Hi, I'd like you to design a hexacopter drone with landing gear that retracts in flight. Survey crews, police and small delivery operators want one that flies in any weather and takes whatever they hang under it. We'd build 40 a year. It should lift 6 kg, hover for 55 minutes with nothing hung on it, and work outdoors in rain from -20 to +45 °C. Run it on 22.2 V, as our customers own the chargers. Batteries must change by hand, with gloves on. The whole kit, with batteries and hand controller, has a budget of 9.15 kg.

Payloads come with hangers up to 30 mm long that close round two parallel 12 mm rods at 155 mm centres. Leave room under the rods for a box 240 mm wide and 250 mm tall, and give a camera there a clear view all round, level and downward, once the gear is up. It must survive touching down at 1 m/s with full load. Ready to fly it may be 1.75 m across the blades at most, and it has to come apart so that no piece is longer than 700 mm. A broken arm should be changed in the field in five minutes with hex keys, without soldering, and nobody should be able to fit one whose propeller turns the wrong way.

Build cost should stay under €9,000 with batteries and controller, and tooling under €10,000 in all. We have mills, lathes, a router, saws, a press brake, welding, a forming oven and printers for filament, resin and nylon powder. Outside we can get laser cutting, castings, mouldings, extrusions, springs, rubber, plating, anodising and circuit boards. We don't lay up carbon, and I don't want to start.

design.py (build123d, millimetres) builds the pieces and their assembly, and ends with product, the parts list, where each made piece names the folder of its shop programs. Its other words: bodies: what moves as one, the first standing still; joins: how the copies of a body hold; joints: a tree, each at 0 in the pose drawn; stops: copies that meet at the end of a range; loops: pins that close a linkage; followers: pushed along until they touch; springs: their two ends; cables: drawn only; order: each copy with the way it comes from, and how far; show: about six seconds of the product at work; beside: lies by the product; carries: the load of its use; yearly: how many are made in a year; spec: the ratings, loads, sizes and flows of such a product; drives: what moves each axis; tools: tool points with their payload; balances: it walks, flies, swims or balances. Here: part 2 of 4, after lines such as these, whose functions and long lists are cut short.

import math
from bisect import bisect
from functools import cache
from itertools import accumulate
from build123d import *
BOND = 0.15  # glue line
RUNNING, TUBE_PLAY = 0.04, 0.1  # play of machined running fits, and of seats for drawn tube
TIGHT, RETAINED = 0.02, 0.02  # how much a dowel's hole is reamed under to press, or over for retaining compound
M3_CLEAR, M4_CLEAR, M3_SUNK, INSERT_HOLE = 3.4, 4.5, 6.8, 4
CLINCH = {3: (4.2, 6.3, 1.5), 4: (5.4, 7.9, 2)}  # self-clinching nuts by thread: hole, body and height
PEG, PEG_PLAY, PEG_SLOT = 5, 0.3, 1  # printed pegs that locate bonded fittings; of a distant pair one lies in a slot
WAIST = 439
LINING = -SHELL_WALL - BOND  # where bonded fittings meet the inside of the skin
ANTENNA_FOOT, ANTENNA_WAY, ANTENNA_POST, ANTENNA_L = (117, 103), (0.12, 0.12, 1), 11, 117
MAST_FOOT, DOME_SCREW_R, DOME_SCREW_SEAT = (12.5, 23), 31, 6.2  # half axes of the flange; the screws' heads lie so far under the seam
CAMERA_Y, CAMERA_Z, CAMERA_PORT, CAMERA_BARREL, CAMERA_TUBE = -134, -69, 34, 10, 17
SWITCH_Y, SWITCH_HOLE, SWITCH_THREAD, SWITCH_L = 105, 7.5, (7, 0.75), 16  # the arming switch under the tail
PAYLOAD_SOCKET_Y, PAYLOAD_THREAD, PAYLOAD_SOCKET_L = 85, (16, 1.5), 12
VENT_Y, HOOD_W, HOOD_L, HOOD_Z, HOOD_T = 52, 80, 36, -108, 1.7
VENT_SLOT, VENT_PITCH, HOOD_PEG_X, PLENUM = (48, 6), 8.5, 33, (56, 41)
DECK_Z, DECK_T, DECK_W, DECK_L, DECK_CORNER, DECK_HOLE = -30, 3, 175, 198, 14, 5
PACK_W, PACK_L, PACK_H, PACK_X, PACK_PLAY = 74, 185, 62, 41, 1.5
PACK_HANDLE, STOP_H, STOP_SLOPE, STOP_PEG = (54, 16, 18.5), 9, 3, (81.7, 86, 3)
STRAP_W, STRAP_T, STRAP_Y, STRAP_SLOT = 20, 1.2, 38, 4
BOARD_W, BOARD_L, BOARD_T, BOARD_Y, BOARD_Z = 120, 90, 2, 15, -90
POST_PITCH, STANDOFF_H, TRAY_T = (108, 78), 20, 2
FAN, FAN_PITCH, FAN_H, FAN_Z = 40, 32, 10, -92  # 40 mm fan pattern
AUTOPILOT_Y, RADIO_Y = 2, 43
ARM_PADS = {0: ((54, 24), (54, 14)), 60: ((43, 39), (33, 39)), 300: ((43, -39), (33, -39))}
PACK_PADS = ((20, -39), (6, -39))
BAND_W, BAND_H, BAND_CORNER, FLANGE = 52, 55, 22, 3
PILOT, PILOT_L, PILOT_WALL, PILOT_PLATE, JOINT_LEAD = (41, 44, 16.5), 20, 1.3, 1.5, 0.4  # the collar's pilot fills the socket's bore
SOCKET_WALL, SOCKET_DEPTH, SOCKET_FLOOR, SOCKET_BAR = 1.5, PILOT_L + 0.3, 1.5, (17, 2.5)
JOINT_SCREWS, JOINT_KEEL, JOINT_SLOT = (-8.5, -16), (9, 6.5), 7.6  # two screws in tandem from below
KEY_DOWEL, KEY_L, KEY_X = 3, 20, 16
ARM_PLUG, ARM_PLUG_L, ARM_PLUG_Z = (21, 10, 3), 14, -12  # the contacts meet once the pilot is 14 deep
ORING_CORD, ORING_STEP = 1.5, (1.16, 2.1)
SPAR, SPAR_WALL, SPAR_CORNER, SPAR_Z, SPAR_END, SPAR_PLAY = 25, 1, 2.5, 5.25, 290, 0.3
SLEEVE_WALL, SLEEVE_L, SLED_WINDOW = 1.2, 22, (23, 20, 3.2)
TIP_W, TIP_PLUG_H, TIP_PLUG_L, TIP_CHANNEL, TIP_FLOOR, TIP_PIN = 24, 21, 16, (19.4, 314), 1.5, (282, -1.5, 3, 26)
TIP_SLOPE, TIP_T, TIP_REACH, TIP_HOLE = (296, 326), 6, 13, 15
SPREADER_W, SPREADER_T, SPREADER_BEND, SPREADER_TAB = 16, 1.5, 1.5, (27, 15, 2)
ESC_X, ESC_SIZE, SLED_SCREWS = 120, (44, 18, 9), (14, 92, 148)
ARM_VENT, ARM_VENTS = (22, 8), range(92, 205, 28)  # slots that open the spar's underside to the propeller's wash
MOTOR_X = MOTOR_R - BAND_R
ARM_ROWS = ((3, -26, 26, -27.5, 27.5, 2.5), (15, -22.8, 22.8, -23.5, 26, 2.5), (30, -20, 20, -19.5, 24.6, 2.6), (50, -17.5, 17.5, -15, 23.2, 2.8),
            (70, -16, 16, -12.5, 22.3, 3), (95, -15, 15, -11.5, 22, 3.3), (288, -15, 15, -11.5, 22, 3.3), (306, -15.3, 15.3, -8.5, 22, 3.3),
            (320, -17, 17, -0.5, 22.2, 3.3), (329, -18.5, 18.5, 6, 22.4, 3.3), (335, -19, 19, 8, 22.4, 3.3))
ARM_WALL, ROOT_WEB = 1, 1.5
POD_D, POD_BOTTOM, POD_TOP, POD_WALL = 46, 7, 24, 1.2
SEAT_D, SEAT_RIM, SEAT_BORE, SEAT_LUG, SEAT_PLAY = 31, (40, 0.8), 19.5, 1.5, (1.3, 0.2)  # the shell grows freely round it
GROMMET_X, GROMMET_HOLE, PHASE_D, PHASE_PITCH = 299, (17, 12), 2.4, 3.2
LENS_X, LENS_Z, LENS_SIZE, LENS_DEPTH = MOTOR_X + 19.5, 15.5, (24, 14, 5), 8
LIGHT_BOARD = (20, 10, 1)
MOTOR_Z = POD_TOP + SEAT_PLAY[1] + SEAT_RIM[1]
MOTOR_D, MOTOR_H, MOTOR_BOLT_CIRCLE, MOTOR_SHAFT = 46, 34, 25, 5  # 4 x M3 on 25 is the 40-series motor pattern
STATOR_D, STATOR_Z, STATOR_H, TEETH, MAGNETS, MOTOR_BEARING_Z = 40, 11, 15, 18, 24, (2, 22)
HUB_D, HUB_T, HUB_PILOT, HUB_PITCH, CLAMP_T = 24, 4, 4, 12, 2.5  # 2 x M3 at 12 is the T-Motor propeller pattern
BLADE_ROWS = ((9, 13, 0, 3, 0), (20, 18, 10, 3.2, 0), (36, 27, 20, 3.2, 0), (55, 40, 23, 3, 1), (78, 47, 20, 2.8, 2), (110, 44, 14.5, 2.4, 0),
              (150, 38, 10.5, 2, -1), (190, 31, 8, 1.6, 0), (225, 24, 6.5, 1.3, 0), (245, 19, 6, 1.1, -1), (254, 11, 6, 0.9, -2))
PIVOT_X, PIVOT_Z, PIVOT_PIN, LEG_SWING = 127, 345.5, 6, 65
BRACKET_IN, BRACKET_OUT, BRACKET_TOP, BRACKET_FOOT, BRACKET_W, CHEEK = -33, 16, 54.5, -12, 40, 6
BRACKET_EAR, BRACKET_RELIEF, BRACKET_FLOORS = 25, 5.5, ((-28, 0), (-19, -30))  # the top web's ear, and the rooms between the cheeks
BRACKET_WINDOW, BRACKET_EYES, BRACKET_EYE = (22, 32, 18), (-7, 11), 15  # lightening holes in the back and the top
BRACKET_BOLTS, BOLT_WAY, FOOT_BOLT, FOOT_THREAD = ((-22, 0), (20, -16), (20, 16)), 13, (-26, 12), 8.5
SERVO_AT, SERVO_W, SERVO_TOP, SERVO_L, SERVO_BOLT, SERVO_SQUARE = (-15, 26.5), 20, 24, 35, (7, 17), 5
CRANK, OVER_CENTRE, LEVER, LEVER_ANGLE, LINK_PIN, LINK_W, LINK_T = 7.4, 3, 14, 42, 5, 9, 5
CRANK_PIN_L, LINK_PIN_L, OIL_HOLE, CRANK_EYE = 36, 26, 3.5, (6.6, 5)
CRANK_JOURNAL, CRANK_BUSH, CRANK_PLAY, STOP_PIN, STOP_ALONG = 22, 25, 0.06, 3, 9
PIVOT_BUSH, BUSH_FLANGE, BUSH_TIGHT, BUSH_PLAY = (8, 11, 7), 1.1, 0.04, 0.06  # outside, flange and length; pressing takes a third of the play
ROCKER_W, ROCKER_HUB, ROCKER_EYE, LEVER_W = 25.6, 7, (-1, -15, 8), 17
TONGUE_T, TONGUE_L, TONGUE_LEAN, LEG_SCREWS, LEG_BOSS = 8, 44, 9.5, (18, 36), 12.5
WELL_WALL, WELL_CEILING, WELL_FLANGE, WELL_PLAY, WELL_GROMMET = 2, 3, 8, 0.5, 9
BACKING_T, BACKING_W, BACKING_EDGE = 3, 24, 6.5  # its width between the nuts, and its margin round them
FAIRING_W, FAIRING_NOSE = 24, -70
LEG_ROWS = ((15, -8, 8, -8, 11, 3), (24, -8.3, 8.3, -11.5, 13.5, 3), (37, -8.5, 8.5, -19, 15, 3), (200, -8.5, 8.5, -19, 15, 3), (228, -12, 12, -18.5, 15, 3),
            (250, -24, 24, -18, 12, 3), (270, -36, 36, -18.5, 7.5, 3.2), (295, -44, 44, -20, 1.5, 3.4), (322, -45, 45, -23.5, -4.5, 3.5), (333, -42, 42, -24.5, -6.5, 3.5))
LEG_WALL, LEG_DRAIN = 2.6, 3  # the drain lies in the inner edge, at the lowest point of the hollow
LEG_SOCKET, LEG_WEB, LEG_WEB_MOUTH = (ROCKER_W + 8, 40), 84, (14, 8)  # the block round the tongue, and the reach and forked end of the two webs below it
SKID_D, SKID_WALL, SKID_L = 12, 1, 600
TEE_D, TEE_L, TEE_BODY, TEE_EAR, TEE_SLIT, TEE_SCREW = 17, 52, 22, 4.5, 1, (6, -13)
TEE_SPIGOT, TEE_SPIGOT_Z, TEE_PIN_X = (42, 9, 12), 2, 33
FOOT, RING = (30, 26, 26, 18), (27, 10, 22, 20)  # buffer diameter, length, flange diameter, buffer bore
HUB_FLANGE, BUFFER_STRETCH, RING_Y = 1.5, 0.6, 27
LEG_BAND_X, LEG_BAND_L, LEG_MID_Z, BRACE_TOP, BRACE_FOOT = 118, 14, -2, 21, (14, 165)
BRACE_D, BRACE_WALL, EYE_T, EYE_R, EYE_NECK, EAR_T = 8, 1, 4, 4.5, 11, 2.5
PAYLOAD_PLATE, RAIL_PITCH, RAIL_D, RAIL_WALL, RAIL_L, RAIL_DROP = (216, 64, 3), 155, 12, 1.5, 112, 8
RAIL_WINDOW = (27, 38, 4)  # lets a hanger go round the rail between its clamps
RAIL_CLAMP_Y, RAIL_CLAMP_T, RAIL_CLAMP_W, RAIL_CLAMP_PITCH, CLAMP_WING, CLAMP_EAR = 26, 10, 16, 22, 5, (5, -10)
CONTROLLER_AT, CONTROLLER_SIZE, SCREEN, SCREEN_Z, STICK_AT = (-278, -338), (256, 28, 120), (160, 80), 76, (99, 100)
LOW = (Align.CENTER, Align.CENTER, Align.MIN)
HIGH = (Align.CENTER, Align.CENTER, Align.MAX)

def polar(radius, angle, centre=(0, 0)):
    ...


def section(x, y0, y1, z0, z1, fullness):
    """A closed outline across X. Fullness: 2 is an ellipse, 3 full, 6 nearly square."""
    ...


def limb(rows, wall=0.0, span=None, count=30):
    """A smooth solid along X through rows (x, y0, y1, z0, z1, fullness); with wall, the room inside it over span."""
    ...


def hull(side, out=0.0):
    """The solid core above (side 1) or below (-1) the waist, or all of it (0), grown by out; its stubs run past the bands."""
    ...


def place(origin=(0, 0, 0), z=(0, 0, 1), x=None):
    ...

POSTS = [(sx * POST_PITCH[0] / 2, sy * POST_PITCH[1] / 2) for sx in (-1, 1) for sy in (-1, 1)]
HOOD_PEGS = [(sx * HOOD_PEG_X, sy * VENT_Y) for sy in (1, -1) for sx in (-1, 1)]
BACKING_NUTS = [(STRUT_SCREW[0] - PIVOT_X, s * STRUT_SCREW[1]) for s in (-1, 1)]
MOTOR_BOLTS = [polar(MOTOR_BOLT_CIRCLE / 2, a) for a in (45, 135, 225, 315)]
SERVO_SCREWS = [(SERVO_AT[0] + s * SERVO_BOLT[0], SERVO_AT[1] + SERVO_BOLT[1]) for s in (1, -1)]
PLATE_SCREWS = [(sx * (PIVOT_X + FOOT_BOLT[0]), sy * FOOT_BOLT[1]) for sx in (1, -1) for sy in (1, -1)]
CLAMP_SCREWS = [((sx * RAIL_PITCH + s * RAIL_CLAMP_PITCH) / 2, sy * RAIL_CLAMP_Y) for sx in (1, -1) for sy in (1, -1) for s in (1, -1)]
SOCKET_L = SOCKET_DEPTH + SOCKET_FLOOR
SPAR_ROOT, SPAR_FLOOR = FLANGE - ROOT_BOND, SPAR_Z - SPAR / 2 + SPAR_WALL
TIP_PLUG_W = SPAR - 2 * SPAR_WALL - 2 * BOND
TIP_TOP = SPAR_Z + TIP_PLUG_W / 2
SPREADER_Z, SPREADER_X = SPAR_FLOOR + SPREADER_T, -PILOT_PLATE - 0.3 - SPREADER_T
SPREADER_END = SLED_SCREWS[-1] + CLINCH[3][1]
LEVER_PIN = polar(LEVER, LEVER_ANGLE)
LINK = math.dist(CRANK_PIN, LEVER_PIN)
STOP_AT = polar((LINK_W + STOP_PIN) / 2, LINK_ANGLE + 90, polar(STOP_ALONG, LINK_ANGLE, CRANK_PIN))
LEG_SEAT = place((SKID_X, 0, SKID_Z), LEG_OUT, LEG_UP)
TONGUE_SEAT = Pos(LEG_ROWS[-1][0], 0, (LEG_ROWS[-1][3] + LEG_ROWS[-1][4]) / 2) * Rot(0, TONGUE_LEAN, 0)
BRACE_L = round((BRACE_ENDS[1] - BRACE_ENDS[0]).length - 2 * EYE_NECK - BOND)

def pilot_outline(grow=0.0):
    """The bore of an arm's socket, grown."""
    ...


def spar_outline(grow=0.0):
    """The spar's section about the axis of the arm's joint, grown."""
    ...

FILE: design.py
def make_floor_frame():
    """Bonded into the belly on the hoods' pegs: four posts for the power board, and a plenum between the front vent and the fan."""
    with BuildPart() as frame:
        with BuildSketch(Plane((0, 0, BOARD_Z - 3))):
            with Locations((0, BOARD_Y)):
                RectangleRounded(POST_PITCH[0] + 7, POST_PITCH[1] + 7, 4)
                Rectangle(POST_PITCH[0] - 7, POST_PITCH[1] - 7, mode=Mode.SUBTRACT)
                with Locations((0, -POST_PITCH[1] / 2 - 5)):
                    Rectangle(FAN - 10, 10)
            with Locations((0, VENT_Y)):
                Rectangle(PLENUM[0], HOOD_L, mode=Mode.SUBTRACT)  # leaves the rear vent free
            with Locations(*HOOD_PEGS):
                Circle(PEG / 2 + 3.5)
        extrude(amount=-20)
        with Locations((0, BOARD_Y, BOARD_Z)), Locations(*POSTS):
            Cylinder(4.5, 20, align=HIGH)
        with BuildSketch(Plane((0, -VENT_Y, FAN_Z))):
            RectangleRounded(*PLENUM, 4)
            Circle(FAN / 2 - 1.5, mode=Mode.SUBTRACT)
        extrude(amount=-20)
        with BuildSketch(Plane((0, -VENT_Y, FAN_Z - 2))):
            RectangleRounded(PLENUM[0] - 3, PLENUM[1] - 3, 2.5)
            with GridLocations(FAN_PITCH, FAN_PITCH + 4, 2, 2):
                SlotOverall(11, 7, rotation=90, mode=Mode.SUBTRACT)
        extrude(amount=-20, mode=Mode.SUBTRACT)
        with BuildSketch(Plane.XY.offset(FAN_Z)):
            with Locations(*HOOD_PEGS[::2]):
                Circle((PEG + PEG_PLAY) / 2)
            with Locations(*HOOD_PEGS[1::2]):
                SlotCenterToCenter(PEG_SLOT, PEG + PEG_PLAY)
        extrude(amount=-20, mode=Mode.SUBTRACT)
        add(hull(-1, LINING), mode=Mode.INTERSECT)
        with Locations((0, BOARD_Y, BOARD_Z)), Locations(*POSTS):
            Cylinder(INSERT_HOLE / 2, 10, align=HIGH, mode=Mode.SUBTRACT)
        with Locations((0, -VENT_Y, FAN_Z)), GridLocations(FAN_PITCH, FAN_PITCH, 2, 2):
            Cylinder(1.15, 14, align=HIGH, mode=Mode.SUBTRACT)
    return frame.part


def make_avionics_tray():
    with BuildPart() as tray:
        with BuildSketch():
            RectangleRounded(BOARD_W, BOARD_L, 6)
            with Locations(*POSTS):
                Circle(M3_CLEAR / 2, mode=Mode.SUBTRACT)
            with Locations((0, AUTOPILOT_Y - BOARD_Y)), GridLocations(30, 0, 3, 1):
                RectangleRounded(22, 28, 5, mode=Mode.SUBTRACT)
            with Locations((0, RADIO_Y - BOARD_Y)), GridLocations(34, 0, 2, 1):
                RectangleRounded(26, 16, 5, mode=Mode.SUBTRACT)
        extrude(amount=TRAY_T)
    return tray.part


def make_power_board():
    with BuildPart() as board:
        with BuildSketch():
            Rectangle(BOARD_W, BOARD_L)
            with Locations(*POSTS):
                Circle(1.6, mode=Mode.SUBTRACT)
            for pads, d in ((PACK_PADS, 4.4), *((pads, 3.75) for pads in ARM_PADS.values())):
                with Locations(*((side * x, y) for x, y in pads for side in (1, -1))):
                    Circle(d / 2, mode=Mode.SUBTRACT)
        extrude(amount=BOARD_T)
    return board.part


def make_light_board():
    with BuildPart() as board:
        Box(*LIGHT_BOARD, align=LOW)
    return board.part


# ---------------------------------------------------------------- arms

def plug_window():
    with BuildSketch() as window:
        with Locations((0, SPAR_Z)):
            RectangleRounded(ARM_PLUG[0] + 2 * BOND, ARM_PLUG[1] + 2 * BOND, ARM_PLUG[2])
    return window.sketch


def make_arm_socket():
    """The core's half of an arm joint: a sleeve with a floor, and a step for the O-ring. Z runs along the arm, Y up; the joint face is at z = 0."""
    with BuildPart() as socket:
        with BuildSketch():
            RectangleRounded(BAND_W, BAND_H, BAND_CORNER)
        extrude(amount=-FLANGE)
        extrude(pilot_outline(SOCKET_WALL), amount=-SOCKET_L)
        chamfer(socket.edges().group_by(Axis.Z)[0], JOINT_LEAD)
        with BuildSketch(Plane.XY.offset(-SOCKET_L)):
            with Locations((0, SPAR_Z)):
                RectangleRounded(PILOT[0] - 4, SOCKET_BAR[0], 3)
        extrude(amount=-SOCKET_BAR[1])
        extrude(pilot_outline(), amount=-SOCKET_DEPTH, mode=Mode.SUBTRACT)
        extrude(pilot_outline(ORING_STEP[0]), amount=-ORING_STEP[1], mode=Mode.SUBTRACT)
        extrude(plug_window(), amount=-2 * SOCKET_L, mode=Mode.SUBTRACT)
        with GridLocations(2 * KEY_X, 0, 2, 1):
            Hole((KEY_DOWEL - TIGHT) / 2)
        with Locations(*(place((0, -PILOT[1] / 2, z), (0, 1, 0)) for z in JOINT_SCREWS)):
            Cylinder(M4_CLEAR / 2, 6, mode=Mode.SUBTRACT)
    return socket.part


def make_arm_collar():
    """The arm's half: a long pilot with a tapped keel, a sleeve for the spar, and a window through which the sled draws out."""
    keel_w, keel_h = JOINT_KEEL
    with BuildSketch(Plane.XY.offset(-PILOT_PLATE)) as pocket:
        add(pilot_outline(-PILOT_WALL))
        with Locations((0, -PILOT[1] / 2)):
            Rectangle(keel_w, 2 * keel_h, mode=Mode.SUBTRACT)
        fillet([v for v in pocket.vertices() if abs(abs(v.X) - keel_w / 2) < 0.01 and v.Y < 2 - PILOT[1] / 2], 3.1)
    with BuildPart() as collar:
        with BuildSketch():
            RectangleRounded(BAND_W, BAND_H, BAND_CORNER)
        extrude(amount=SPAR_ROOT)
        extrude(spar_outline(BOND + SLEEVE_WALL), amount=SPAR_ROOT + SLEEVE_L)
        extrude(pilot_outline(-RUNNING), amount=-PILOT_L)
        chamfer(collar.edges().group_by(Axis.Z)[0], JOINT_LEAD)
        extrude(pocket.sketch, amount=-PILOT_L, mode=Mode.SUBTRACT)
        extrude(Plane.XY.offset(SPAR_ROOT) * spar_outline(BOND), amount=SLEEVE_L, mode=Mode.SUBTRACT)
        with BuildSketch():
            with Locations((0, SPAR_FLOOR - 0.2 + SLED_WINDOW[1] / 2)):
                RectangleRounded(*SLED_WINDOW)
            with GridLocations(2 * KEY_X, 0, 2, 1):
                Circle((KEY_DOWEL - TIGHT) / 2)
        extrude(amount=FLANGE, both=True, mode=Mode.SUBTRACT)
        with Locations(*(place((0, -PILOT[1] / 2, z), (0, 1, 0)) for z in JOINT_SCREWS)):
            Cylinder(2, 2 * keel_h + 2, mode=Mode.SUBTRACT)
        with Locations(place((0, SPAR_FLOOR, SLED_SCREWS[0]), (0, 1, 0))):
            Cylinder(M3_CLEAR / 2, 8, mode=Mode.SUBTRACT)
    return collar.part


def make_arm_spar():
    """Square tube, which carries the motor and spreads the speed controller's heat. X runs outward from the middle of the band."""
    with BuildPart() as spar:
        with BuildSketch(Plane.YZ.offset(SPAR_ROOT)):
            add(spar_outline())
            add(spar_outline(-SPAR_WALL), mode=Mode.SUBTRACT)
        extrude(amount=SPAR_END - SPAR_ROOT)
        with Locations(*((x, 0, SPAR_FLOOR) for x in SLED_SCREWS)):
            Cylinder(M3_CLEAR / 2, 4, mode=Mode.SUBTRACT)
        with Locations((TIP_PIN[0], 0, TIP_PIN[1])):
            Cylinder(TIP_PIN[2] / 2 + 0.1, 2 * SPAR, rotation=(90, 0, 0), mode=Mode.SUBTRACT)
    return spar.part


def tip_channel():
    with BuildSketch() as channel:
        with Locations((TIP_CHANNEL[1] - MOTOR_X - 30, 0)):
            SlotOverall(60, TIP_CHANNEL[0])
    return channel.sketch


def make_spar_tip():
    """Bonded and pinned into the spar. Its channel leads the motor's wires out, and the motor is bolted down on its tongue. Z is the motor's axis."""
    shoulder, heel, throat, pin = (x - MOTOR_X for x in (SPAR_END, *TIP_SLOPE, TIP_PIN[0]))
    root, low, high = shoulder - TIP_PLUG_L, SPAR_Z - TIP_PLUG_H / 2, SPAR_Z + TIP_PLUG_H / 2
    with BuildPart() as tip:
        with BuildSketch(Plane.XZ) as side:
            Polygon((root, high), (root, low), (heel, low), (throat, TIP_TOP - TIP_T), (TIP_REACH, TIP_TOP - TIP_T), (TIP_REACH, TIP_TOP),
                    (heel, TIP_TOP), (shoulder, high), align=None)
            fillet(side.vertices().sort_by_distance((throat, TIP_TOP - TIP_T, 0))[0], 6)
            chamfer(side.vertices().group_by(Axis.X)[0], 0.8)
        extrude(amount=TIP_W / 2, both=True)
        with Locations((root, 0, SPAR_Z)), GridLocations(0, TIP_PLUG_W + 2, 1, 2):
            Box(2 * TIP_PLUG_L, 2, SPAR, mode=Mode.SUBTRACT)
        extrude(Plane.XY.offset(low + TIP_FLOOR) * tip_channel(), amount=SPAR, mode=Mode.SUBTRACT)
        with Locations((0, 0, TIP_TOP)):
            Hole(TIP_HOLE / 2)
            with Locations(*MOTOR_BOLTS):
                Hole(M3_CLEAR / 2)
        with Locations((pin, 0, TIP_PIN[1])):
            Cylinder((TIP_PIN[2] - TIGHT) / 2, 2 * SPAR, rotation=(90, 0, 0), mode=Mode.SUBTRACT)
    return tip.part


def spreader_tab():
    with BuildSketch() as tab:
        with Locations((0, SPAR_Z)):
            RectangleRounded(*SPREADER_TAB)
        add(plug_window(), mode=Mode.SUBTRACT)
    return tab.sketch


def make_heat_spreader():
    """A sled that is screwed down on the spar's floor. It carries the speed controller, and the arm's connector on its upturned tab."""
    r, t, x, z = SPREADER_BEND, SPREADER_T, SPREADER_X, SPREADER_Z
    with BuildPart() as spreader:
        with BuildSketch(Plane.XZ) as profile:
            Polygon((x, 0), (x, z - t), (SPREADER_END, z - t), (SPREADER_END, z), (x + t, z), (x + t, 0), align=None)
            fillet(profile.vertices().sort_by_distance((x + t, z, 0))[0], r)
            fillet(profile.vertices().sort_by_distance((x, z - t, 0))[0], r + t)
        extrude(amount=SPREADER_W / 2, both=True)
        extrude(Plane.YZ.offset(x) * spreader_tab(), amount=t)
        with Locations(*((screw_x, 0, z) for screw_x in SLED_SCREWS)):
            Cylinder(CLINCH[3][0] / 2, 2 * t, mode=Mode.SUBTRACT)
    return spreader.part


def make_arm_shell():
    """A fairing that sweeps up into the motor pod. It is bonded to the collar and rides on the spar's corners. X runs outward from the band."""
    root, tip = ARM_ROWS[0][0], Plane((LENS_X, 0, LENS_Z), x_dir=(0, 1, 0), z_dir=(1, 0, 0))
    with BuildPart() as pod:
        with Locations((MOTOR_X, 0, POD_BOTTOM)):
            Cylinder(POD_D / 2, POD_TOP - POD_BOTTOM, align=LOW)
        fillet(pod.edges().sort_by(Axis.Z)[0], 3)
        fillet(pod.edges().sort_by(Axis.Z)[-1], 1)
    with BuildPart() as inside:
        with Locations((MOTOR_X, 0, POD_BOTTOM + POD_WALL)):
            Cylinder(POD_D / 2 - POD_WALL, POD_TOP - POD_BOTTOM - 2 * POD_WALL, align=LOW)
        fillet(inside.edges().sort_by(Axis.Z)[0], 3 - POD_WALL)
        split(bisect_by=tip.offset(-3), keep=Keep.BOTTOM)
        add(limb(ARM_ROWS, ARM_WALL, (root + ROOT_WEB, MOTOR_X - 9), 56))
    with BuildPart() as shell:
        add(limb(ARM_ROWS, count=56))
        add(pod.part)
        add(inside.part, mode=Mode.SUBTRACT)
        extrude(Plane.YZ * spar_outline(SPAR_PLAY), amount=TIP_SLOPE[0], mode=Mode.SUBTRACT)
        extrude(Plane.YZ * spar_outline(2 * BOND + SLEEVE_WALL), amount=root + 2 * ROOT_WEB, mode=Mode.SUBTRACT)
        with BuildSketch():
            with Locations(*((x, 0) for x in ARM_VENTS)):
                SlotOverall(*ARM_VENT)
            with Locations((SLED_SCREWS[0] - 2, 0)):
                SlotCenterToCenter(4, 7)  # for the driver, and to drain
        extrude(amount=-30, mode=Mode.SUBTRACT)
        with Locations((MOTOR_X, 0, POD_TOP)):
            Cylinder(SEAT_D / 2 + SEAT_PLAY[0], 8, mode=Mode.SUBTRACT)
        with Locations((MOTOR_X, 0, POD_BOTTOM)), Locations(*MOTOR_BOLTS):
            Cylinder(2.75 + SEAT_PLAY[0], 8, mode=Mode.SUBTRACT)  # for the screws' heads
        with BuildSketch(Plane((GROMMET_X, 0, ARM_ROWS[6][4]))):
            RectangleRounded(*GROMMET_HOLE, 4)
        extrude(amount=4, both=True, mode=Mode.SUBTRACT)
        with BuildSketch(tip):
            RectangleRounded(LENS_SIZE[0] + 2, LENS_SIZE[1] + 0.4, LENS_SIZE[2])
        extrude(amount=10, mode=Mode.SUBTRACT)
        with Locations(tip):
            Box(LIGHT_BOARD[0] + 0.6, LIGHT_BOARD[1] + 0.6, 2 * LIGHT_BOARD[2] + 0.4, mode=Mode.SUBTRACT)
            Box(LIGHT_BOARD[0] / 2 + 1, LIGHT_BOARD[1] - 1, 10, mode=Mode.SUBTRACT)
    return shell.part


def make_motor_seat():
    """A spacer through the pod's roof, clamped between the motor and the spar's tip, which its lugs straddle. The motor stands on z = 0."""
    height = MOTOR_Z - TIP_TOP
    with BuildPart() as seat:
        Cylinder(SEAT_RIM[0] / 2, SEAT_RIM[1], align=HIGH)
        Cylinder(SEAT_D / 2, height + SEAT_LUG, align=HIGH)
        chamfer(seat.edges().sort_by(Axis.Z)[0], 0.3)
        with Locations((0, 0, -height)):
            Box(2 * SEAT_D, TIP_W + 0.2, SEAT_LUG, align=HIGH, mode=Mode.SUBTRACT)
        Hole(SEAT_BORE / 2)
        with Locations(*MOTOR_BOLTS):
            Hole(M3_CLEAR / 2)
    return seat.part


def make_light_lens():
    with BuildPart() as lens:
        with BuildSketch():
            RectangleRounded(*LENS_SIZE)
        extrude(amount=LENS_DEPTH)
        with Locations((0, 0, LENS_DEPTH - 0.2 - POD_D / 2 + 2)):
            Cylinder(POD_D / 2 - 2, 20, rotation=(90, 0, 0), mode=Mode.INTERSECT)
        fillet(lens.faces().sort_by(Axis.Z)[-1].edges(), 1.5)
        with BuildSketch():
            RectangleRounded(LENS_SIZE[0] - 4, LENS_SIZE[1] - 4, LENS_SIZE[2] - 3)
        extrude(amount=2.5, mode=Mode.SUBTRACT)
    return lens.part


def make_hub_clamp():
    with BuildPart() as clamp:
        Cylinder(HUB_D / 2, CLAMP_T, align=LOW)
        chamfer(clamp.edges().sort_by(Axis.Z)[-1], 0.5)
        Hole(HUB_PILOT / 2 + 0.05)
        with GridLocations(0, HUB_PITCH, 1, 2):
            Hole(M3_CLEAR / 2)
    return clamp.part


# ---------------------------------------------------------------- retracts, legs and payload mount

def bracket_room(floor, low):
    with BuildSketch(Plane.YZ.offset(floor)) as room:
        with Locations((0, (BRACKET_TOP - CHEEK + low) / 2)):
            RectangleRounded(BRACKET_W - 2 * CHEEK, BRACKET_TOP - CHEEK - low, 6.5)
    return room.sketch


def bolt_way():
    with BuildSketch(Plane.YZ.offset(BRACKET_FLOORS[0][0])) as way:
        with Locations((0, BRACKET_FOOT / 2)):
            SlotCenterToCenter(2 - BRACKET_FOOT, BOLT_WAY, rotation=90)
    return way.sketch


def bracket_window():
    with BuildSketch(Plane.YZ.offset(BRACKET_IN)) as window:
        with Locations((0, BRACKET_WINDOW[0])):
            SlotOverall(*BRACKET_WINDOW[1:], rotation=90)
    return window.sketch


def make_retract_bracket():
    """Two like cheeks under a top web, with a foot for the payload plate. Its bolts go in from below: one through the foot, two in the web's ear."""
    step, under = BRACKET_FLOORS[-1][0], BRACKET_TOP - CHEEK
    with BuildPart() as bracket:
        with BuildSketch(Plane.XZ) as side:
            Polygon((BRACKET_IN, BRACKET_TOP), (BRACKET_IN, BRACKET_FOOT), (step, BRACKET_FOOT), (step + 7, -4), (-6, -7.5), (4, -7.5),
                    (BRACKET_OUT, 5), (BRACKET_OUT, under), (BRACKET_EAR, under), (BRACKET_EAR, BRACKET_TOP), align=None)
            fillet([v for v in side.vertices() if step + 1 < v.X and v.Y < 10], 5.5)
            with Locations((BRACKET_OUT, under - BRACKET_RELIEF)):
                Circle(BRACKET_RELIEF, mode=Mode.SUBTRACT)
            with Locations(SERVO_AT):
                Circle(CRANK_BUSH / 2, mode=Mode.SUBTRACT)
            with Locations(*SERVO_SCREWS):
                Circle(1.25, mode=Mode.SUBTRACT)
            Circle((PIVOT_PIN + RUNNING / 2) / 2, mode=Mode.SUBTRACT)
            with Locations(LEVER_PIN):
                Circle(OIL_HOLE / 2, mode=Mode.SUBTRACT)  # too small for the link pin, which is oiled through it
            with Locations(STOP_AT):
                Circle((STOP_PIN - TIGHT) / 2, mode=Mode.SUBTRACT)
        extrude(amount=BRACKET_W / 2, both=True)
        for floor, low in BRACKET_FLOORS:
            extrude(bracket_room(floor, low), amount=60, mode=Mode.SUBTRACT)
        extrude(bolt_way(), amount=step - BRACKET_FLOORS[0][0], mode=Mode.SUBTRACT)
        extrude(bracket_window(), amount=CHEEK, mode=Mode.SUBTRACT)
        with Locations((0, 0, BRACKET_TOP)):
            with Locations(*BRACKET_BOLTS):
                Cylinder(M4_CLEAR / 2, CHEEK + 1, align=HIGH, mode=Mode.SUBTRACT)
            with Locations(*((x, 0) for x in BRACKET_EYES)):
                Cylinder(BRACKET_EYE / 2, CHEEK + 1, align=HIGH, mode=Mode.SUBTRACT)
        with Locations((FOOT_BOLT[0], 0, BRACKET_FOOT)), GridLocations(0, 2 * FOOT_BOLT[1], 1, 2):
            Cylinder(2, FOOT_THREAD, align=LOW, mode=Mode.SUBTRACT)
            Cylinder(1.65, FOOT_THREAD + 1.4, align=LOW, mode=Mode.SUBTRACT)
    return bracket.part


def tongue_point(along, across):
    """A point of the rocker's tongue as (x, z) from the pivot: along it from the top of the leg, and outward from its middle."""
    point = (LEG_SEAT * TONGUE_SEAT * Pos(-along, 0, across)).position
    return (point.X - PIVOT_X, point.Z - PIVOT_Z)


def make_leg_rocker():
    """Hub, cranked foot and the tongue that the leg slides on; the lever stands in the middle of the hub."""
    half = TONGUE_T / 2
    with BuildPart() as rocker:
        with BuildSketch(Plane.XZ) as side:
            Polygon((-ROCKER_HUB, 0), (-ROCKER_HUB, -13), (-9.5, -16), (-9.5, -23), tongue_point(-6, -half), tongue_point(TONGUE_L, -half),
                    tongue_point(TONGUE_L, half), tongue_point(-11, half), (ROCKER_HUB - 1, -14), (ROCKER_HUB, 0), align=None)
            for corner, radius in ((tongue_point(-6, -half), 4.5), ((ROCKER_HUB - 1, -14), 4.5), ((-ROCKER_HUB, -13), 4.5), ((-9.5, -23), 2),
                                   (tongue_point(TONGUE_L, -half), 2), (tongue_point(TONGUE_L, half), 2)):
                fillet(side.vertices().sort_by_distance((*corner, 0))[0], radius)
            Circle(ROCKER_HUB)
            with Locations(ROCKER_EYE[:2]):
                Circle(ROCKER_EYE[2] / 2, mode=Mode.SUBTRACT)
        extrude(amount=ROCKER_W / 2, both=True)
        with BuildSketch(Plane.XZ) as lever:
            SlotCenterPoint(polar(LEVER / 2, LEVER_ANGLE), LEVER_PIN, LINK_W)
            Circle(ROCKER_HUB)
            fillet([v for v in lever.vertices() if abs(math.hypot(v.X, v.Y) - ROCKER_HUB) < 0.01 and v.X > -1 and abs(v.Y) > 0.01], 4.5)
            with Locations(LEVER_PIN):
                Circle((LINK_PIN - TIGHT) / 2, mode=Mode.SUBTRACT)
        extrude(amount=LEVER_W / 2, both=True)
        Cylinder(PIVOT_BUSH[0] / 2, 2 * ROCKER_W, rotation=(90, 0, 0), mode=Mode.SUBTRACT)
        with Locations(Pos(-PIVOT_X, 0, -PIVOT_Z) * LEG_SEAT * TONGUE_SEAT), Locations(*((-s, 0) for s in LEG_SCREWS)):
            Cylinder(2, TONGUE_T + 2, mode=Mode.SUBTRACT)
    return rocker.part


def make_crank():
    """A journal wider than the throw. Two are pressed on one pin, which lies on +X; the front one takes the servo's square."""
    with BuildPart() as crank:
        Cylinder((CRANK_JOURNAL - CRANK_PLAY) / 2, CHEEK, align=HIGH)
        chamfer(crank.edges().group_by(Axis.Z)[-1], 0.3)
        with Locations((CRANK, 0, 0)):
            Hole((LINK_PIN - TIGHT) / 2)
        with GridLocations(0, 2 * CRANK_EYE[0], 1, 2):
            Hole(CRANK_EYE[1] / 2)
        Box(SERVO_SQUARE + 2 * RUNNING, SERVO_SQUARE + 2 * RUNNING, 30, mode=Mode.SUBTRACT)
    return crank.part


def make_link():
    with BuildPart() as link:
        with BuildSketch():
            SlotCenterPoint((LINK / 2, 0), (0, 0), LINK_W)
            with Locations((0, 0), (LINK, 0)):
                Circle((LINK_PIN + RUNNING) / 2, mode=Mode.SUBTRACT)
        extrude(amount=LINK_T)
    return link.part


def make_pivot_bush():
    with BuildPart() as bush:
        Cylinder(PIVOT_BUSH[1] / 2, BUSH_FLANGE, align=LOW)
        Cylinder((PIVOT_BUSH[0] + BUSH_TIGHT) / 2, PIVOT_BUSH[2], align=HIGH)
        chamfer(bush.edges().sort_by(Axis.Z)[0], 0.3)
        Hole((PIVOT_PIN + BUSH_PLAY) / 2)
    return bush.part


def make_crank_bush():
    """Its wall is too thin to press: it goes in with retaining compound."""
    with BuildPart() as bush:
        Cylinder(CRANK_BUSH / 2 - RETAINED, CHEEK - 0.2, align=LOW)
        chamfer(bush.edges().sort_by(Axis.Z)[-1], 0.3)
        Hole(CRANK_JOURNAL / 2)
    return bush.part


def make_backing_plate():
    """Bonded on a well, with nuts for the bracket's bolts; its tongue reaches through the bulkhead to the cross strut."""
    (ear_x, ear_y), tongue = BRACKET_BOLTS[-1], BACKING_NUTS[0][0] - BACKING_EDGE
    with BuildPart() as plate:
        with BuildSketch() as outline:
            with Locations(((tongue + ear_x) / 2, 0)):
                Rectangle(ear_x - tongue, BACKING_W)
            with Locations((ear_x, 0)):
                Rectangle(2 * BACKING_EDGE, 2 * (ear_y + BACKING_EDGE))
            fillet(outline.vertices(), 4)
            with Locations(((BRACKET_BOLTS[0][0] + ear_x) / 2, 0)):
                SlotOverall(26, BACKING_W / 2, mode=Mode.SUBTRACT)
            with Locations(*BRACKET_BOLTS, *BACKING_NUTS):
                Circle(CLINCH[4][0] / 2, mode=Mode.SUBTRACT)
        extrude(amount=BACKING_T)
    return plate.part


def make_servo_fairing():
    """The blister in front of a bracket. It slides over the servo, whose axis is Y, and the well keeps it on."""
    back, top = -BRACKET_W / 2 - 0.3, SERVO_TOP + 1.6
    with BuildPart() as fairing:
        for r, height, mode in ((FAIRING_W / 2, top, Mode.ADD), (SERVO_W / 2 + BOND, SERVO_TOP + BOND, Mode.SUBTRACT)):
            with BuildSketch(Plane.XZ.offset(-back)):
                Circle(r)
                Rectangle(2 * r, height, align=(Align.CENTER, Align.MIN))
            extrude(amount=back - FAIRING_NOSE, mode=mode)
            with Locations((0, FAIRING_NOSE, 0)):
                Cylinder(r, top, align=LOW, mode=mode)
                Sphere(r, mode=mode)
    return fairing.part


def make_leg():
    """A hollow blade that widens into a paddle. X runs up the leg from the skid's axis, Z outward.
    The side walls of the tongue's socket run on as two webs, which keep the paddle's flat skins apart."""
    length, width, depth = TEE_SPIGOT
    floor = length + 2
    socket_w, socket_h = LEG_SOCKET
    with BuildPart() as solid_ends:
        with Locations(TONGUE_SEAT):
            Box(2 * TONGUE_L + 6, socket_w, socket_h)
        for side in (1, -1):
            with BuildSketch(Plane(TONGUE_SEAT * Pos(0, side * (socket_w - LEG_WALL) / 2, 0) * Rot(90, 0, 0))):
                Rectangle(LEG_WEB, socket_h, align=(Align.MAX, Align.CENTER))
                with Locations((-LEG_WEB, 0)):
                    Ellipse(*LEG_WEB_MOUTH, mode=Mode.SUBTRACT)  # leaves the side cells open for powder and water
            extrude(amount=LEG_WALL / 2, both=True)
    with BuildPart() as leg:
        add(limb(LEG_ROWS, count=40))
        add(limb(LEG_ROWS, LEG_WALL, (floor, LEG_ROWS[-1][0] - 3), 36) - solid_ends.part, mode=Mode.SUBTRACT)
        with Locations(TONGUE_SEAT):
            with Locations(*((-s, 0, -LEG_BOSS) for s in LEG_SCREWS)):
                Cone(4.5, 6, 5, align=LOW)
            Box(2 * TONGUE_L + 0.6, ROCKER_W + 0.4, TONGUE_T + 0.3, mode=Mode.SUBTRACT)
            Box(2 * TONGUE_L + 10, 14, 6, mode=Mode.SUBTRACT)  # lets the powder out
            with Locations(*((-s, 0, 0) for s in LEG_SCREWS)):
                Cylinder(M4_CLEAR / 2, 20, align=HIGH, mode=Mode.SUBTRACT)
        with Locations((0, 0, TEE_SPIGOT_Z)):
            Box(2 * length + 6, width + 2 * BOND, depth + 2 * BOND, mode=Mode.SUBTRACT)
        with Locations((TEE_PIN_X, 0, 0)):
            Cylinder(M3_CLEAR / 2, 20, align=LOW, mode=Mode.SUBTRACT)
        with Locations((TEE_PIN_X, 0, 13.5)):
            Cylinder(3.2, 5, align=LOW, mode=Mode.SUBTRACT)
        with Locations((floor + LEG_DRAIN / 3, 0, LEG_ROWS[2][3])):
            Cylinder(LEG_DRAIN / 2, 3 * LEG_WALL, mode=Mode.SUBTRACT)
    return leg.part

def make_skid_tee():
    """A slit sleeve for the skid, with a spigot that goes up into the leg."""
    length, width, depth = TEE_SPIGOT
    ear_end = TEE_SCREW[1] - TEE_EAR
    with BuildPart() as tee:
        with BuildSketch(Plane.XZ):
            Circle(TEE_D / 2)
        extrude(amount=TEE_L / 2, both=True)
        with BuildSketch(Plane.XZ) as body:
            Circle(TEE_D / 2)
            Polygon((-TEE_EAR, 0), (-TEE_EAR, ear_end), (TEE_EAR, ear_end), (TEE_EAR, -7.5), (LEG_ROWS[0][0], -7.5), (LEG_ROWS[0][0], TEE_D / 2), (0, TEE_D / 2), align=None)
            fillet([v for v in body.vertices() if abs(abs(v.X) - TEE_EAR) < 0.01 and -10 < v.Y < 0], 4.2)
        extrude(amount=TEE_BODY / 2, both=True)
        with Locations((length / 2, 0, TEE_SPIGOT_Z)):
            Box(length, width, depth)
        Cylinder((SKID_D + TUBE_PLAY) / 2, TEE_L, rotation=(90, 0, 0), mode=Mode.SUBTRACT)
        Box(TEE_SLIT, TEE_L, 20, align=HIGH, mode=Mode.SUBTRACT)
        with Locations(*(place((0, s * TEE_SCREW[0], TEE_SCREW[1]), (1, 0, 0)) for s in (1, -1))):
            Cylinder(1.5, TEE_EAR, align=LOW, mode=Mode.SUBTRACT)
            Cylinder(M3_CLEAR / 2, TEE_EAR, align=HIGH, mode=Mode.SUBTRACT)
        with Locations((TEE_PIN_X, 0, TEE_SPIGOT_Z)):
            Cylinder(1.5, depth, mode=Mode.SUBTRACT)
    return tee.part


def tube(outside, bore, length):
    with BuildPart() as piece:
        with BuildSketch():
            Circle(outside / 2)
            Circle(bore / 2, mode=Mode.SUBTRACT)
        extrude(amount=length)
    return piece.part


def make_skid_tube():
    return tube(SKID_D, SKID_D - 2 * SKID_WALL, SKID_L - 2 * HUB_FLANGE)


def make_brace_tube():
    return tube(BRACE_D, BRACE_D - 2 * BRACE_WALL, BRACE_L)


def make_payload_rail():
    return tube(RAIL_D, RAIL_D - 2 * RAIL_WALL, RAIL_L)


def skid_hub(size, lip):
    """A spool for a buffer; with lip, the skid ends inside it."""
    _, length, flange, bore = size
    with BuildPart() as hub:
        Cylinder(flange / 2, length, align=LOW)
        with BuildSketch(Plane.XY.offset(HUB_FLANGE)):
            Circle(flange)
            Circle((bore + BUFFER_STRETCH) / 2, mode=Mode.SUBTRACT)
        extrude(amount=length - 2 * HUB_FLANGE, mode=Mode.SUBTRACT)
        Hole(SKID_D / 2 - SKID_WALL)
        Cylinder((SKID_D + TUBE_PLAY) / 2, length - lip, align=LOW, mode=Mode.SUBTRACT)
    return hub.part


def make_foot_hub():
    return skid_hub(FOOT, HUB_FLANGE)


def make_ring_hub():
    return skid_hub(RING, 0)


def make_foot_buffer():
    return tube(FOOT[0], FOOT[3], FOOT[1] - 2 * HUB_FLANGE)


def make_ring_buffer():
    return tube(RING[0], RING[3], RING[1] - 2 * HUB_FLANGE)


def make_leg_band():
    """Holds the top of the brace. X runs up the leg, Z aft."""
    _, _, half_thick, z0, z1, fullness = LEG_ROWS[2]
    half_wide = (z1 - z0) / 2

    def outline(x, grow):
        return section(x, -half_wide - grow, half_wide + grow, -half_thick - grow, half_thick + grow, fullness)

    with BuildPart() as band:
        rows = ((LEG_BAND_L / 2, 3.4), (LEG_BAND_L / 2 - 1.2, 3.4), (LEG_BAND_L / 2 - 2.5, 1.8))  # a lip at each edge
        add(Solid.make_loft([*(outline(-x, grow) for x, grow in rows), *(outline(x, grow) for x, grow in reversed(rows))], ruled=True))
        with BuildSketch(Plane.XZ):
            SlotCenterPoint((0, BRACE_TOP / 2 + 2), (0, BRACE_TOP), 2 * EYE_R + 2)
        extrude(amount=EYE_T / 2 + EAR_T + 0.1, both=True)
        add(Solid.make_loft([outline(-LEG_BAND_L, BOND), outline(LEG_BAND_L, BOND)]), mode=Mode.SUBTRACT)
        with Locations((0, 0, BRACE_TOP)):
            Box(LEG_BAND_L + 2, EYE_T + 0.2, 2 * EYE_R + 6, mode=Mode.SUBTRACT)
            Cylinder(1.6, 20, rotation=(90, 0, 0), mode=Mode.SUBTRACT)
    return band.part


def make_skid_lug():
    """Holds the foot of the brace. The skid runs along Y."""
    with BuildPart() as lug:
        Cylinder(SKID_D / 2 + 2.2, 16, rotation=(90, 0, 0))
        with BuildSketch(Plane.XY.offset(LEG_MID_Z)):
            SlotCenterPoint((BRACE_FOOT[0] / 2 + 2.5, 0), (BRACE_FOOT[0], 0), 2 * EYE_R + 1)
        extrude(amount=EYE_T / 2 + EAR_T + 0.1, both=True)
        Cylinder(SKID_D / 2 + BOND, 20, rotation=(90, 0, 0), mode=Mode.SUBTRACT)
        with Locations((BRACE_FOOT[0], 0, LEG_MID_Z)):
            Box(2 * EYE_R + 2, 20, EYE_T + 0.2, mode=Mode.SUBTRACT)
            Cylinder(1.6, 20, mode=Mode.SUBTRACT)
    return lug.part


def make_brace_eye():
    """The pin runs along X, the brace along Z."""
    with BuildPart() as eye:
        with BuildSketch(Plane.YZ):
            Circle(EYE_R)
            with Locations((0, EYE_NECK / 2 - 1)):
                Rectangle(BRACE_D - 1.5, EYE_NECK - 2)
            Circle(1.6, mode=Mode.SUBTRACT)
        extrude(amount=EYE_T / 2, both=True)
        with Locations((0, 0, EYE_NECK)):
            Cylinder(BRACE_D / 2, 3, align=HIGH)
            Cylinder(BRACE_D / 2 - BRACE_WALL - BOND, 14, align=LOW)
        chamfer(eye.edges().sort_by(Axis.Z)[-1], 0.5)
    return eye.part


def make_payload_plate():
    """Ties the two retract brackets together and carries the rails. Its top is at z = 0."""
    width, length, thickness = PAYLOAD_PLATE
    with BuildPart() as plate:
        with BuildSketch():
            RectangleRounded(width, length, 4)
            with Locations(*PLATE_SCREWS):
                Circle(M4_CLEAR / 2, mode=Mode.SUBTRACT)
            with GridLocations(56, 0, 2, 1):
                RectangleRounded(46, 36, 8, mode=Mode.SUBTRACT)
            with GridLocations(RAIL_PITCH, 0, 2, 1):
                RectangleRounded(*RAIL_WINDOW, mode=Mode.SUBTRACT)
        extrude(amount=-thickness)
        with Locations(*CLAMP_SCREWS):
            CounterSinkHole(M3_CLEAR / 2, M3_SUNK / 2, counter_sink_angle=90)
    return plate.part


def make_rail_clamp():
    """A slit clamp that hangs under the plate. The rail runs along Z, and Y is up from its axis."""
    half, wing, (ear, screw_y) = RAIL_CLAMP_W / 2, RAIL_CLAMP_PITCH / 2 + 4, CLAMP_EAR
    with BuildPart() as clamp:
        with BuildSketch() as outline:
            Polygon((-wing, RAIL_DROP), (-wing, RAIL_DROP - CLAMP_WING), (-half, RAIL_DROP - CLAMP_WING), (-half, -6), (-ear, -7.5), (-ear, screw_y - 2.5), (ear, screw_y - 2.5), (ear, -7.5),
                    (half, -6), (half, RAIL_DROP - CLAMP_WING), (wing, RAIL_DROP - CLAMP_WING), (wing, RAIL_DROP), align=None)
            fillet([v for v in outline.vertices() if (abs(v.X), v.Y) in ((half, RAIL_DROP - CLAMP_WING), (ear, -7.5))], 1.6)
            Circle((RAIL_D + TUBE_PLAY) / 2, mode=Mode.SUBTRACT)
            Rectangle(1, 15, align=(Align.CENTER, Align.MAX), mode=Mode.SUBTRACT)
        extrude(amount=RAIL_CLAMP_T / 2, both=True)
        with Locations(*(place((s * RAIL_CLAMP_PITCH / 2, RAIL_DROP, 0), (0, 1, 0)) for s in (1, -1))):
            Cylinder(1.5, CLAMP_WING + 2, align=HIGH, mode=Mode.SUBTRACT)
        with Locations(place((0, screw_y, 0), (1, 0, 0))):
            Cylinder(1.25, ear, align=HIGH, mode=Mode.SUBTRACT)
            Cylinder(1.35, ear, align=LOW, mode=Mode.SUBTRACT)
    return clamp.part


# ---------------------------------------------------------------- bought units

def make_motor_base():
    with BuildPart() as base:
        with BuildSketch(Plane.XZ):
            Polygon((5.5, 0), (20.5, 0), (21.5, 1), (21.5, 8), (20, 8), (20, 2), (15.5, 2), (15.5, 6), (7, 6), (7, 27), (5.5, 27), (5.5, 22),
                    (4.5, 22), (4.5, 7), (5.5, 7), align=None)
        revolve(axis=Axis.Z)
        with Locations((0, 0, 4.5)), PolarLocations(21, 6):
            Box(8, 14, 3.4, mode=Mode.SUBTRACT)
        with Locations(*MOTOR_BOLTS):
            Hole(1.5)
    return base.part


def make_motor_stator():
    with BuildPart() as stator:
        with BuildSketch(Plane.XY.offset(STATOR_Z)):
            Circle(STATOR_D / 2)
            Circle(STATOR_D / 2 - 1.2, mode=Mode.SUBTRACT)
            with PolarLocations(STATOR_D / 2, TEETH, 180 / TEETH):
                Rectangle(4, 1.6, mode=Mode.SUBTRACT)
            with PolarLocations(14.5, TEETH):
                Rectangle(9.6, 2.2)
            Circle(10.4)
            Circle(7, mode=Mode.SUBTRACT)
        extrude(amount=STATOR_H)
    return stator.part


def make_motor_winding():
    with BuildPart() as coil:
        with BuildSketch(Plane((10.6, 0, STATOR_Z + STATOR_H / 2), x_dir=(0, 1, 0), z_dir=(1, 0, 0))):
            RectangleRounded(4.8, STATOR_H + 5, 2)
            Rectangle(2.2, STATOR_H, mode=Mode.SUBTRACT)
        extrude(amount=7.8)
    with BuildPart() as winding:
        with PolarLocations(0, TEETH):
            add(coil.part)
    return winding.part


def make_motor_can():
    """The flux ring with its magnets."""
    with BuildPart() as can:
        with Locations((0, 0, STATOR_Z - 1.5)):
            add(tube(MOTOR_D, MOTOR_D - 2.2, STATOR_H + 2.5))
        with Locations((0, 0, STATOR_Z)), PolarLocations(STATOR_D / 2 + 1.3, MAGNETS):
            Box(1.8, 4.2, STATOR_H, align=LOW)
    return can.part


def make_motor_bell():
    """The spoked cap with the shaft and the propeller's pilot."""
    rim, shaft = MOTOR_D / 2, MOTOR_SHAFT / 2
    with BuildPart() as bell:
        with BuildSketch(Plane.XZ):
            Polygon((0, 0.3), (shaft, 0.3), (shaft, 1.2), (2, 1.2), (2, 1.95), (shaft, 1.95), (shaft, 27.05), (3.4, 27.05), (3.4, 27.6), (9, 27.6), (9, 32), (13, 32),
                    (21.4, 28.8), (21.4, 27), (rim, 27), (rim, 28.5), (rim - 2, 31), (12, MOTOR_H), (HUB_PILOT / 2, MOTOR_H), (HUB_PILOT / 2, MOTOR_H + 6), (0, MOTOR_H + 6), align=None)
        revolve(axis=Axis.Z)
        with BuildSketch(Plane.XY.offset(28.2)):
            with PolarLocations(18.6, 10):
                Trapezoid(9.8, 9.6, 72, rotation=90)
        extrude(amount=8, mode=Mode.SUBTRACT)
        with Locations((0, 0, MOTOR_H)), GridLocations(0, HUB_PITCH, 1, 2):
            Cylinder(1.5, 7, align=HIGH, mode=Mode.SUBTRACT)
    return bell.part


def make_motor_bearing():
    with BuildPart() as bearing:
        add(tube(11, MOTOR_SHAFT + 0.02, 5))
        with Locations((0, 0, -0.7), (0, 0, 4.7)):
            add(tube(9.4, 6.9, 1), mode=Mode.SUBTRACT)
    return bearing.part


def e_clip(groove, outside, thickness=0.7):
    with BuildPart() as clip:
        add(tube(outside, groove, thickness))
        with Locations((outside / 2, 0, 0)):
            Box(outside, groove * 0.82, 2, mode=Mode.SUBTRACT)
    return clip.part


def propeller(hand):
    """Two blades along X; hand 1 turns anticlockwise seen from above."""
    wires = []
    for radius, chord, pitch, thickness, lead in BLADE_ROWS:
        station = Pos(radius, hand * lead, HUB_T / 2) * Rot(hand * pitch, 0, 0)
        camber = min(0.04 * chord, (radius - BLADE_ROWS[0][0]) / 25)
        sides = [[(0, hand * chord * (0.5 - s), camber * (4 * s * (1 - s) - 0.6) + side * thickness * 1.3 * math.sqrt(s) * (1 - s))
                  for s in (0, 0.06, 0.2, 0.4, 0.7, 1)] for side in (1, -1)]
        wires.append(station * Wire([Edge.make_spline(points, parameters=[0, 0.12, 0.26, 0.45, 0.72, 1]) for points in sides]))
    with BuildPart() as prop:
        Cylinder(HUB_D / 2, HUB_T, align=LOW)
        with PolarLocations(0, 2):
            add(Solid.make_loft(wires))
        Cylinder(HUB_PILOT / 2 + 0.02, 12, mode=Mode.SUBTRACT)
        with GridLocations(0, HUB_PITCH, 1, 2):
            Cylinder(1.6, 12, mode=Mode.SUBTRACT)
    return prop.part


def block(width, length, height, corner, edge=0.0):
    """A case with rounded corners, standing on z = 0."""
    with BuildPart() as case:
        with BuildSketch():
            RectangleRounded(width, length, corner)
        extrude(amount=height)
        if edge:
            fillet(case.edges().group_by(Axis.Z)[-1], edge)
    return case.part


def plug_half(size, length, pins, grip=-RUNNING, contact=4, flange=None):
    """A plug body from z = 0 to length, with holes in its face, or pins that are larger than these by grip; a panel flange bears on z = flange."""
    width, depth, corner = size
    with BuildPart() as plug:
        add(block(width, depth, length, corner))
        if flange:
            with Locations((0, 0, flange - 1.5)):
                add(block(width + 4, depth + 3, 1.5, corner))
        with GridLocations(width / 2 + 1, 0, 2, 1):
            if pins:
                Cylinder((contact + grip) / 2, 6, align=HIGH)
            else:
                Cylinder(contact / 2, 7, align=LOW, mode=Mode.SUBTRACT)
        with Locations((0, 2.5, 0)):  # the key
            if pins:
                Box(3, 2, 4, align=HIGH)
            else:
                Box(3.2, 2.2, 4.5, align=LOW, mode=Mode.SUBTRACT)
    return plug.part


def make_pack_handle():
    """A loop of webbing whose ends are bonded to the pack's sleeve."""
    length, width, rise = PACK_HANDLE
    with BuildPart() as handle:
        with BuildSketch(Plane.YZ):
            RectangleRounded(length - 8, 2 * rise, 12)
            Rectangle(length, 2 * STRAP_T)
            RectangleRounded(length - 8 - 2 * STRAP_T, 2 * (rise - STRAP_T), 12 - STRAP_T, mode=Mode.SUBTRACT)
            split(bisect_by=Plane.XZ, keep=Keep.BOTTOM)
        extrude(amount=width / 2, both=True)
    return handle.part


def make_payload_socket():
    """Its flange bears on z = 0, and its capped face looks along +Z."""
    with BuildPart() as socket:
        Cylinder(PAYLOAD_THREAD[0] / 2, PAYLOAD_SOCKET_L, align=HIGH)
        Cylinder(PAYLOAD_THREAD[0] / 2 + 2, 2, align=LOW)
        Cylinder(PAYLOAD_THREAD[0] / 2, 7, align=LOW)
        chamfer(socket.edges().sort_by(Axis.Z)[-1], 1)
    return socket.part


def make_motor_grommet():
    with BuildPart() as grommet:
        with Locations((0, 0, -2.5)):
            add(block(*GROMMET_HOLE, 2.5, 4))
        add(block(GROMMET_HOLE[0] + 3, GROMMET_HOLE[1] + 2, 1.6, 5, 1))
        with GridLocations(0, PHASE_PITCH, 1, 3):
            Cylinder(PHASE_D / 2, 16, rotation=(0, 52, 0), mode=Mode.SUBTRACT)
    return grommet.part


def make_servo_grommet():
    with BuildPart() as grommet:
        with BuildSketch(Plane.XZ):
            r = WELL_GROMMET / 2
            Polygon((1.2, 1.2), (r + 1.5, 1.2), (r + 1.5, 0), (r, 0), (r, -WELL_CEILING), (r + 0.8, -WELL_CEILING), (r, -WELL_CEILING - 1.2),
                    (1.2, -WELL_CEILING - 1.2), align=None)
        revolve(axis=Axis.Z)
    return grommet.part


def make_servo_case():
    """The output is on Z, at the face z = 0; X is up."""
    with BuildPart() as case:
        with BuildSketch():
            Circle(SERVO_W / 2)
            Rectangle(SERVO_TOP, SERVO_W, align=(Align.MIN, Align.CENTER))
            with Locations((SERVO_BOLT[1], 0)), GridLocations(0, 2 * SERVO_BOLT[0], 1, 2):
                Circle(1.35, mode=Mode.SUBTRACT)
        extrude(amount=-SERVO_L)
        Cylinder(4.02, 8, align=HIGH, mode=Mode.SUBTRACT)
    return case.part


def make_servo_output():
    with BuildPart() as output:
        Cylinder(4, 8, align=HIGH)
        with BuildSketch():
            RectangleRounded(SERVO_SQUARE, SERVO_SQUARE, 0.8)
        extrude(amount=CHEEK)
    return output.part


def make_autopilot():
    """The sensor cube on its carrier, with a row of sockets along each side."""
    with BuildPart() as pilot:
        add(block(95, 45, 12, 3, 1))
        add(block(38, 38, 31, 3, 2))
        with Locations((0, 0, 12)), GridLocations(66, 12, 2, 3):
            Box(14, 5, 8, mode=Mode.SUBTRACT)
    return pilot.part


def make_air_radio():
    with BuildPart() as radio:
        add(block(78, 30, 15, 2))
        with Locations((0, 0, 15)), GridLocations(0, 4, 1, 6):
            Box(70, 2, 5, mode=Mode.SUBTRACT)
    return radio.part


def make_fan():
    with BuildPart() as fan:
        add(block(FAN, FAN, FAN_H, 3))
        Hole(FAN / 2 - 1)
        Cylinder(9, FAN_H, align=LOW)
        with PolarLocations(14, 4):
            Box(12, 2, 1.2, align=LOW)
        with Locations((0, 0, 5.5)), PolarLocations(13, 7):
            Box(10, 8, 0.8, rotation=(35, 0, 0))
        with GridLocations(FAN_PITCH, FAN_PITCH, 2, 2):
            Hole(1.7)
    return fan.part


def make_nose_camera():
    """It looks along -Z."""
    with BuildPart() as camera:
        Cylinder(CAMERA_BARREL / 2, CAMERA_TUBE, align=LOW)
        fillet(camera.edges().sort_by(Axis.Z)[0], 2)
        with Locations((0, 0, CAMERA_TUBE)):
            add(block(14, 14, 12, 2))
    return camera.part


def make_satellite_receiver():
    with BuildPart() as receiver:
        Cylinder(DOME_SCREW_R - 3, 2, align=LOW)
        add(block(35, 35, 7, 3))
    return receiver.part


def make_antenna_socket():
    with BuildPart() as socket:
        Cylinder(3.15, 7.5, align=HIGH)
        with BuildSketch():
            RegularPolygon(4, 6, major_radius=False)
        extrude(amount=1.5)
        Cylinder(3.175, 8, align=LOW)  # SMA, 1/4-36
    return socket.part


def make_antenna():
    with BuildPart() as antenna:
        with BuildSketch(Plane.XZ) as profile:
            Polygon((3.175, 0), (5.2, 0), (5.8, 2), (5.8, 7), (5, 7.5), (5, 8.5), (5.8, 9), (5.8, 21), (4.4, 23), (3.7, ANTENNA_L), (0, ANTENNA_L), (0, 7.5), (3.175, 7.5), align=None)
            fillet(profile.vertices().sort_by_distance((3.7, ANTENNA_L, 0))[0], 3)
        revolve(axis=Axis.Z)
        with Locations((0, 0, 18)):  # the knuckle, which clicks in at upright
            Cylinder(1.8, 13.4, rotation=(0, 90, 0))
            with GridLocations(5, 10, 2, 2):
                Box(0.6, 3, 12, mode=Mode.SUBTRACT)
    return antenna.part


def make_strap():
    with BuildPart() as strap:
        with BuildSketch(Plane.XZ):
            RectangleRounded(PACK_W + 2 * STRAP_T, PACK_H + DECK_T + 2 * STRAP_T, STRAP_T + 0.1)
            Rectangle(PACK_W, PACK_H + DECK_T, mode=Mode.SUBTRACT)
        extrude(amount=STRAP_W / 2, both=True)
    return strap.part


def make_arming_switch():
    """Its flange bears on z = 0, and the button looks along +Z."""
    with BuildPart() as switch:
        Cylinder(SWITCH_THREAD[0] / 2, SWITCH_L - 4, align=HIGH)
        Box(4, 0.6, SWITCH_L, align=HIGH)
        Cone(5.5, 4.5, 1.5, align=LOW)
        Cylinder(3, 3, align=LOW)
    return switch.part


def hexagon(flats, bore, height):
    with BuildPart() as nut:
        with BuildSketch():
            RegularPolygon(flats / 2, 6, major_radius=False)
            Circle(bore / 2, mode=Mode.SUBTRACT)
        extrude(amount=height)
    return nut.part


def make_controller_case():
    """The hand controller stands on its lower edge; its face is the plane y = 0."""
    width, depth, height = CONTROLLER_SIZE
    face = Plane.XZ
    with BuildPart() as case:
        with BuildSketch(face) as outline:
            half = width / 2
            Polygon((-half, 0), (half, 0), (half - 1, 70), (half - 7, 84), (half - 8, height - 5), (82, height), (-82, height), (-half + 8, height - 5),
                    (-half + 7, 84), (-half + 1, 70), align=None)
            fillet(outline.vertices(), 12)
        extrude(amount=-depth)
        chamfer(case.edges().group_by(Axis.Y)[0] + case.edges().group_by(Axis.Y)[-1], 3)
        with BuildSketch(face) as grips:
            Polygon((89, 13), (half - 4, 13), (half - 5, 78), (112, 66), (89, 62), align=None)
            fillet(grips.vertices(), 4)
            mirror(about=Plane.YZ)
        extrude(amount=2.5)
        chamfer(case.edges().group_by(Axis.Y)[0], 1.5)
        with Locations(face):
            with Locations((0, SCREEN_Z)):
                Box(*SCREEN, 3, mode=Mode.SUBTRACT)
            with Locations((0, STICK_AT[1])), GridLocations(2 * STICK_AT[0], 0, 2, 1):
                Cylinder(13, 16, mode=Mode.SUBTRACT)
            with Locations(*((s * x, 22) for x in (26, 55, 77) for s in (1, -1))):
                Cone(6, 4.8, 2, align=LOW)
            with Locations((-66, 6), (66, 6)), GridLocations(5, 0, 8, 1):
                Box(2.2, 8, 5, rotation=(0, 0, 20), mode=Mode.SUBTRACT)
            with Locations((0, 8)):
                Box(9, 3.4, 10, mode=Mode.SUBTRACT)  # USB socket
        with Locations(Pos(-51, depth / 2, height - 4) * Rot(0, -15, 0)):
            Cylinder(6.5, 64, align=LOW)
            Cylinder(4.6, 128, align=LOW)
        with Locations(Pos(76, depth / 2, height - 5) * Rot(0, 28, 0)):
            Cylinder(6.5, 23, align=LOW)
            Cylinder(4.5, 47, align=LOW)
            with Locations((0, 0, 45)):
                Cylinder(24, 11, align=LOW)
    return case.part


def make_controller_stick():
    with BuildPart() as stick:
        Cone(11, 5, 5, align=LOW)
        Cylinder(2, 16, align=LOW)
        with Locations((0, 0, 14)):
            Cone(3.5, 5, 9, align=LOW)
    return stick.part


# ---------------------------------------------------------------- standard parts

def screw(kind, d, length):
    """ISO 4762 cap, ISO 7380 button, ISO 10642 countersunk, or a pan-head tapping screw."""
    r = d / 2
    head_r, head_h = {"cap": (0.75 * d + 0.5 - 0.125 * (d < 3), d), "button": (0.95 * d, 0.55 * d), "sunk": (1.12 * d, 0), "pan": (0.95 * d, 0.83 * d)}[kind]
    head = {"cap": [(r, 0), (head_r, 0), (head_r, 0.9 * d), (head_r - 0.1 * d, d)],
            "button": [(r, 0), (head_r, 0), (head_r, 0.15 * head_h), (0.8 * head_r, 0.65 * head_h), (0.42 * head_r, head_h)],
            "sunk": [(r, r - head_r), (head_r, 0)],
            "pan": [(r, 0), (head_r, 0), (head_r, 0.58 * head_h), (0.66 * head_r, head_h)]}[kind]
    point = (0.1 * d, 0.8 * d) if kind == "pan" else (0.76 * r, 0.24 * r)
    with BuildPart() as piece:
        with BuildSketch(Plane.XZ):
            Polygon((0, -length), (point[0], -length), (r, point[1] - length), *head, (0, head_h), align=None)
        revolve(axis=Axis.Z)
        with BuildSketch(Plane.XY.offset(head_h)):
            RegularPolygon(d * (0.39 if kind == "cap" else 0.32), 6, major_radius=False)
        extrude(amount=-0.42 * d, mode=Mode.SUBTRACT)
    return piece.part


def dowel(d, length):
    with BuildPart() as pin:
        Cylinder(d / 2, length, align=LOW)
        chamfer(pin.edges().filter_by(GeomType.CIRCLE), d / 10)
    return pin.part


def make_pivot_pin():
    """An ISO 7379 shoulder screw; its head bears on z = 0."""
    with BuildPart() as pin:
        Cylinder(5, 4.5, align=LOW)
        chamfer(pin.edges().sort_by(Axis.Z)[-1], 0.5)
        Cylinder(PIVOT_PIN / 2 - 0.01, BRACKET_W, align=HIGH)
        Cylinder(2.5, BRACKET_W + 9.5, align=HIGH)
        with BuildSketch(Plane.XY.offset(4.5)):
            RegularPolygon(1.5, 6, major_radius=False)
        extrude(amount=-2.5, mode=Mode.SUBTRACT)
    return pin.part


def lock_nut(d):
    flats, body, collar = {3: (5.5, 2.4, 1.6), 5: (8, 4.7, 1.5)}[d]
    with BuildPart() as nut:
        with BuildSketch():
            RegularPolygon(flats / 2, 6, major_radius=False)
        extrude(amount=body)
        with Locations((0, 0, body)):
            Cone(0.47 * flats, 0.4 * flats, collar, align=LOW)
        Hole(d / 2)
    return nut.part


def clinch_nut(d):
    shank, body, height = CLINCH[d]
    with BuildPart() as nut:
        Cylinder(body / 2, height, align=LOW)
        Cylinder(shank / 2, 0.9, align=HIGH)
        Hole(d / 2)
    return nut.part


def make_standoff():
    with BuildPart() as standoff:
        with BuildSketch():
            RegularPolygon(2.75, 6, major_radius=False)
        extrude(amount=STANDOFF_H)
        Cylinder(1.5, 6, align=HIGH)
        with Locations((0, 0, STANDOFF_H)):
            Cylinder(1.5, 8, align=HIGH, mode=Mode.SUBTRACT)
    return standoff.part


def make_insert():
    with BuildPart() as insert:
        Cylinder(INSERT_HOLE / 2, 4, align=HIGH)
        Hole(1.5)
    return insert.part


def make_o_ring():
    """As it lies round the pilot."""
    path = pilot_outline((ORING_STEP[0] - RUNNING) / 2).wire()
    with BuildPart() as ring:
        with BuildSketch(Plane(path @ 0, z_dir=path % 0)):
            Circle(ORING_CORD / 2)
        sweep(path=path)
    return ring.part


# ---------------------------------------------------------------- where the copies stand

FLIP = Rot(0, 180, 0)
CORE = Pos(0, 0, WAIST)
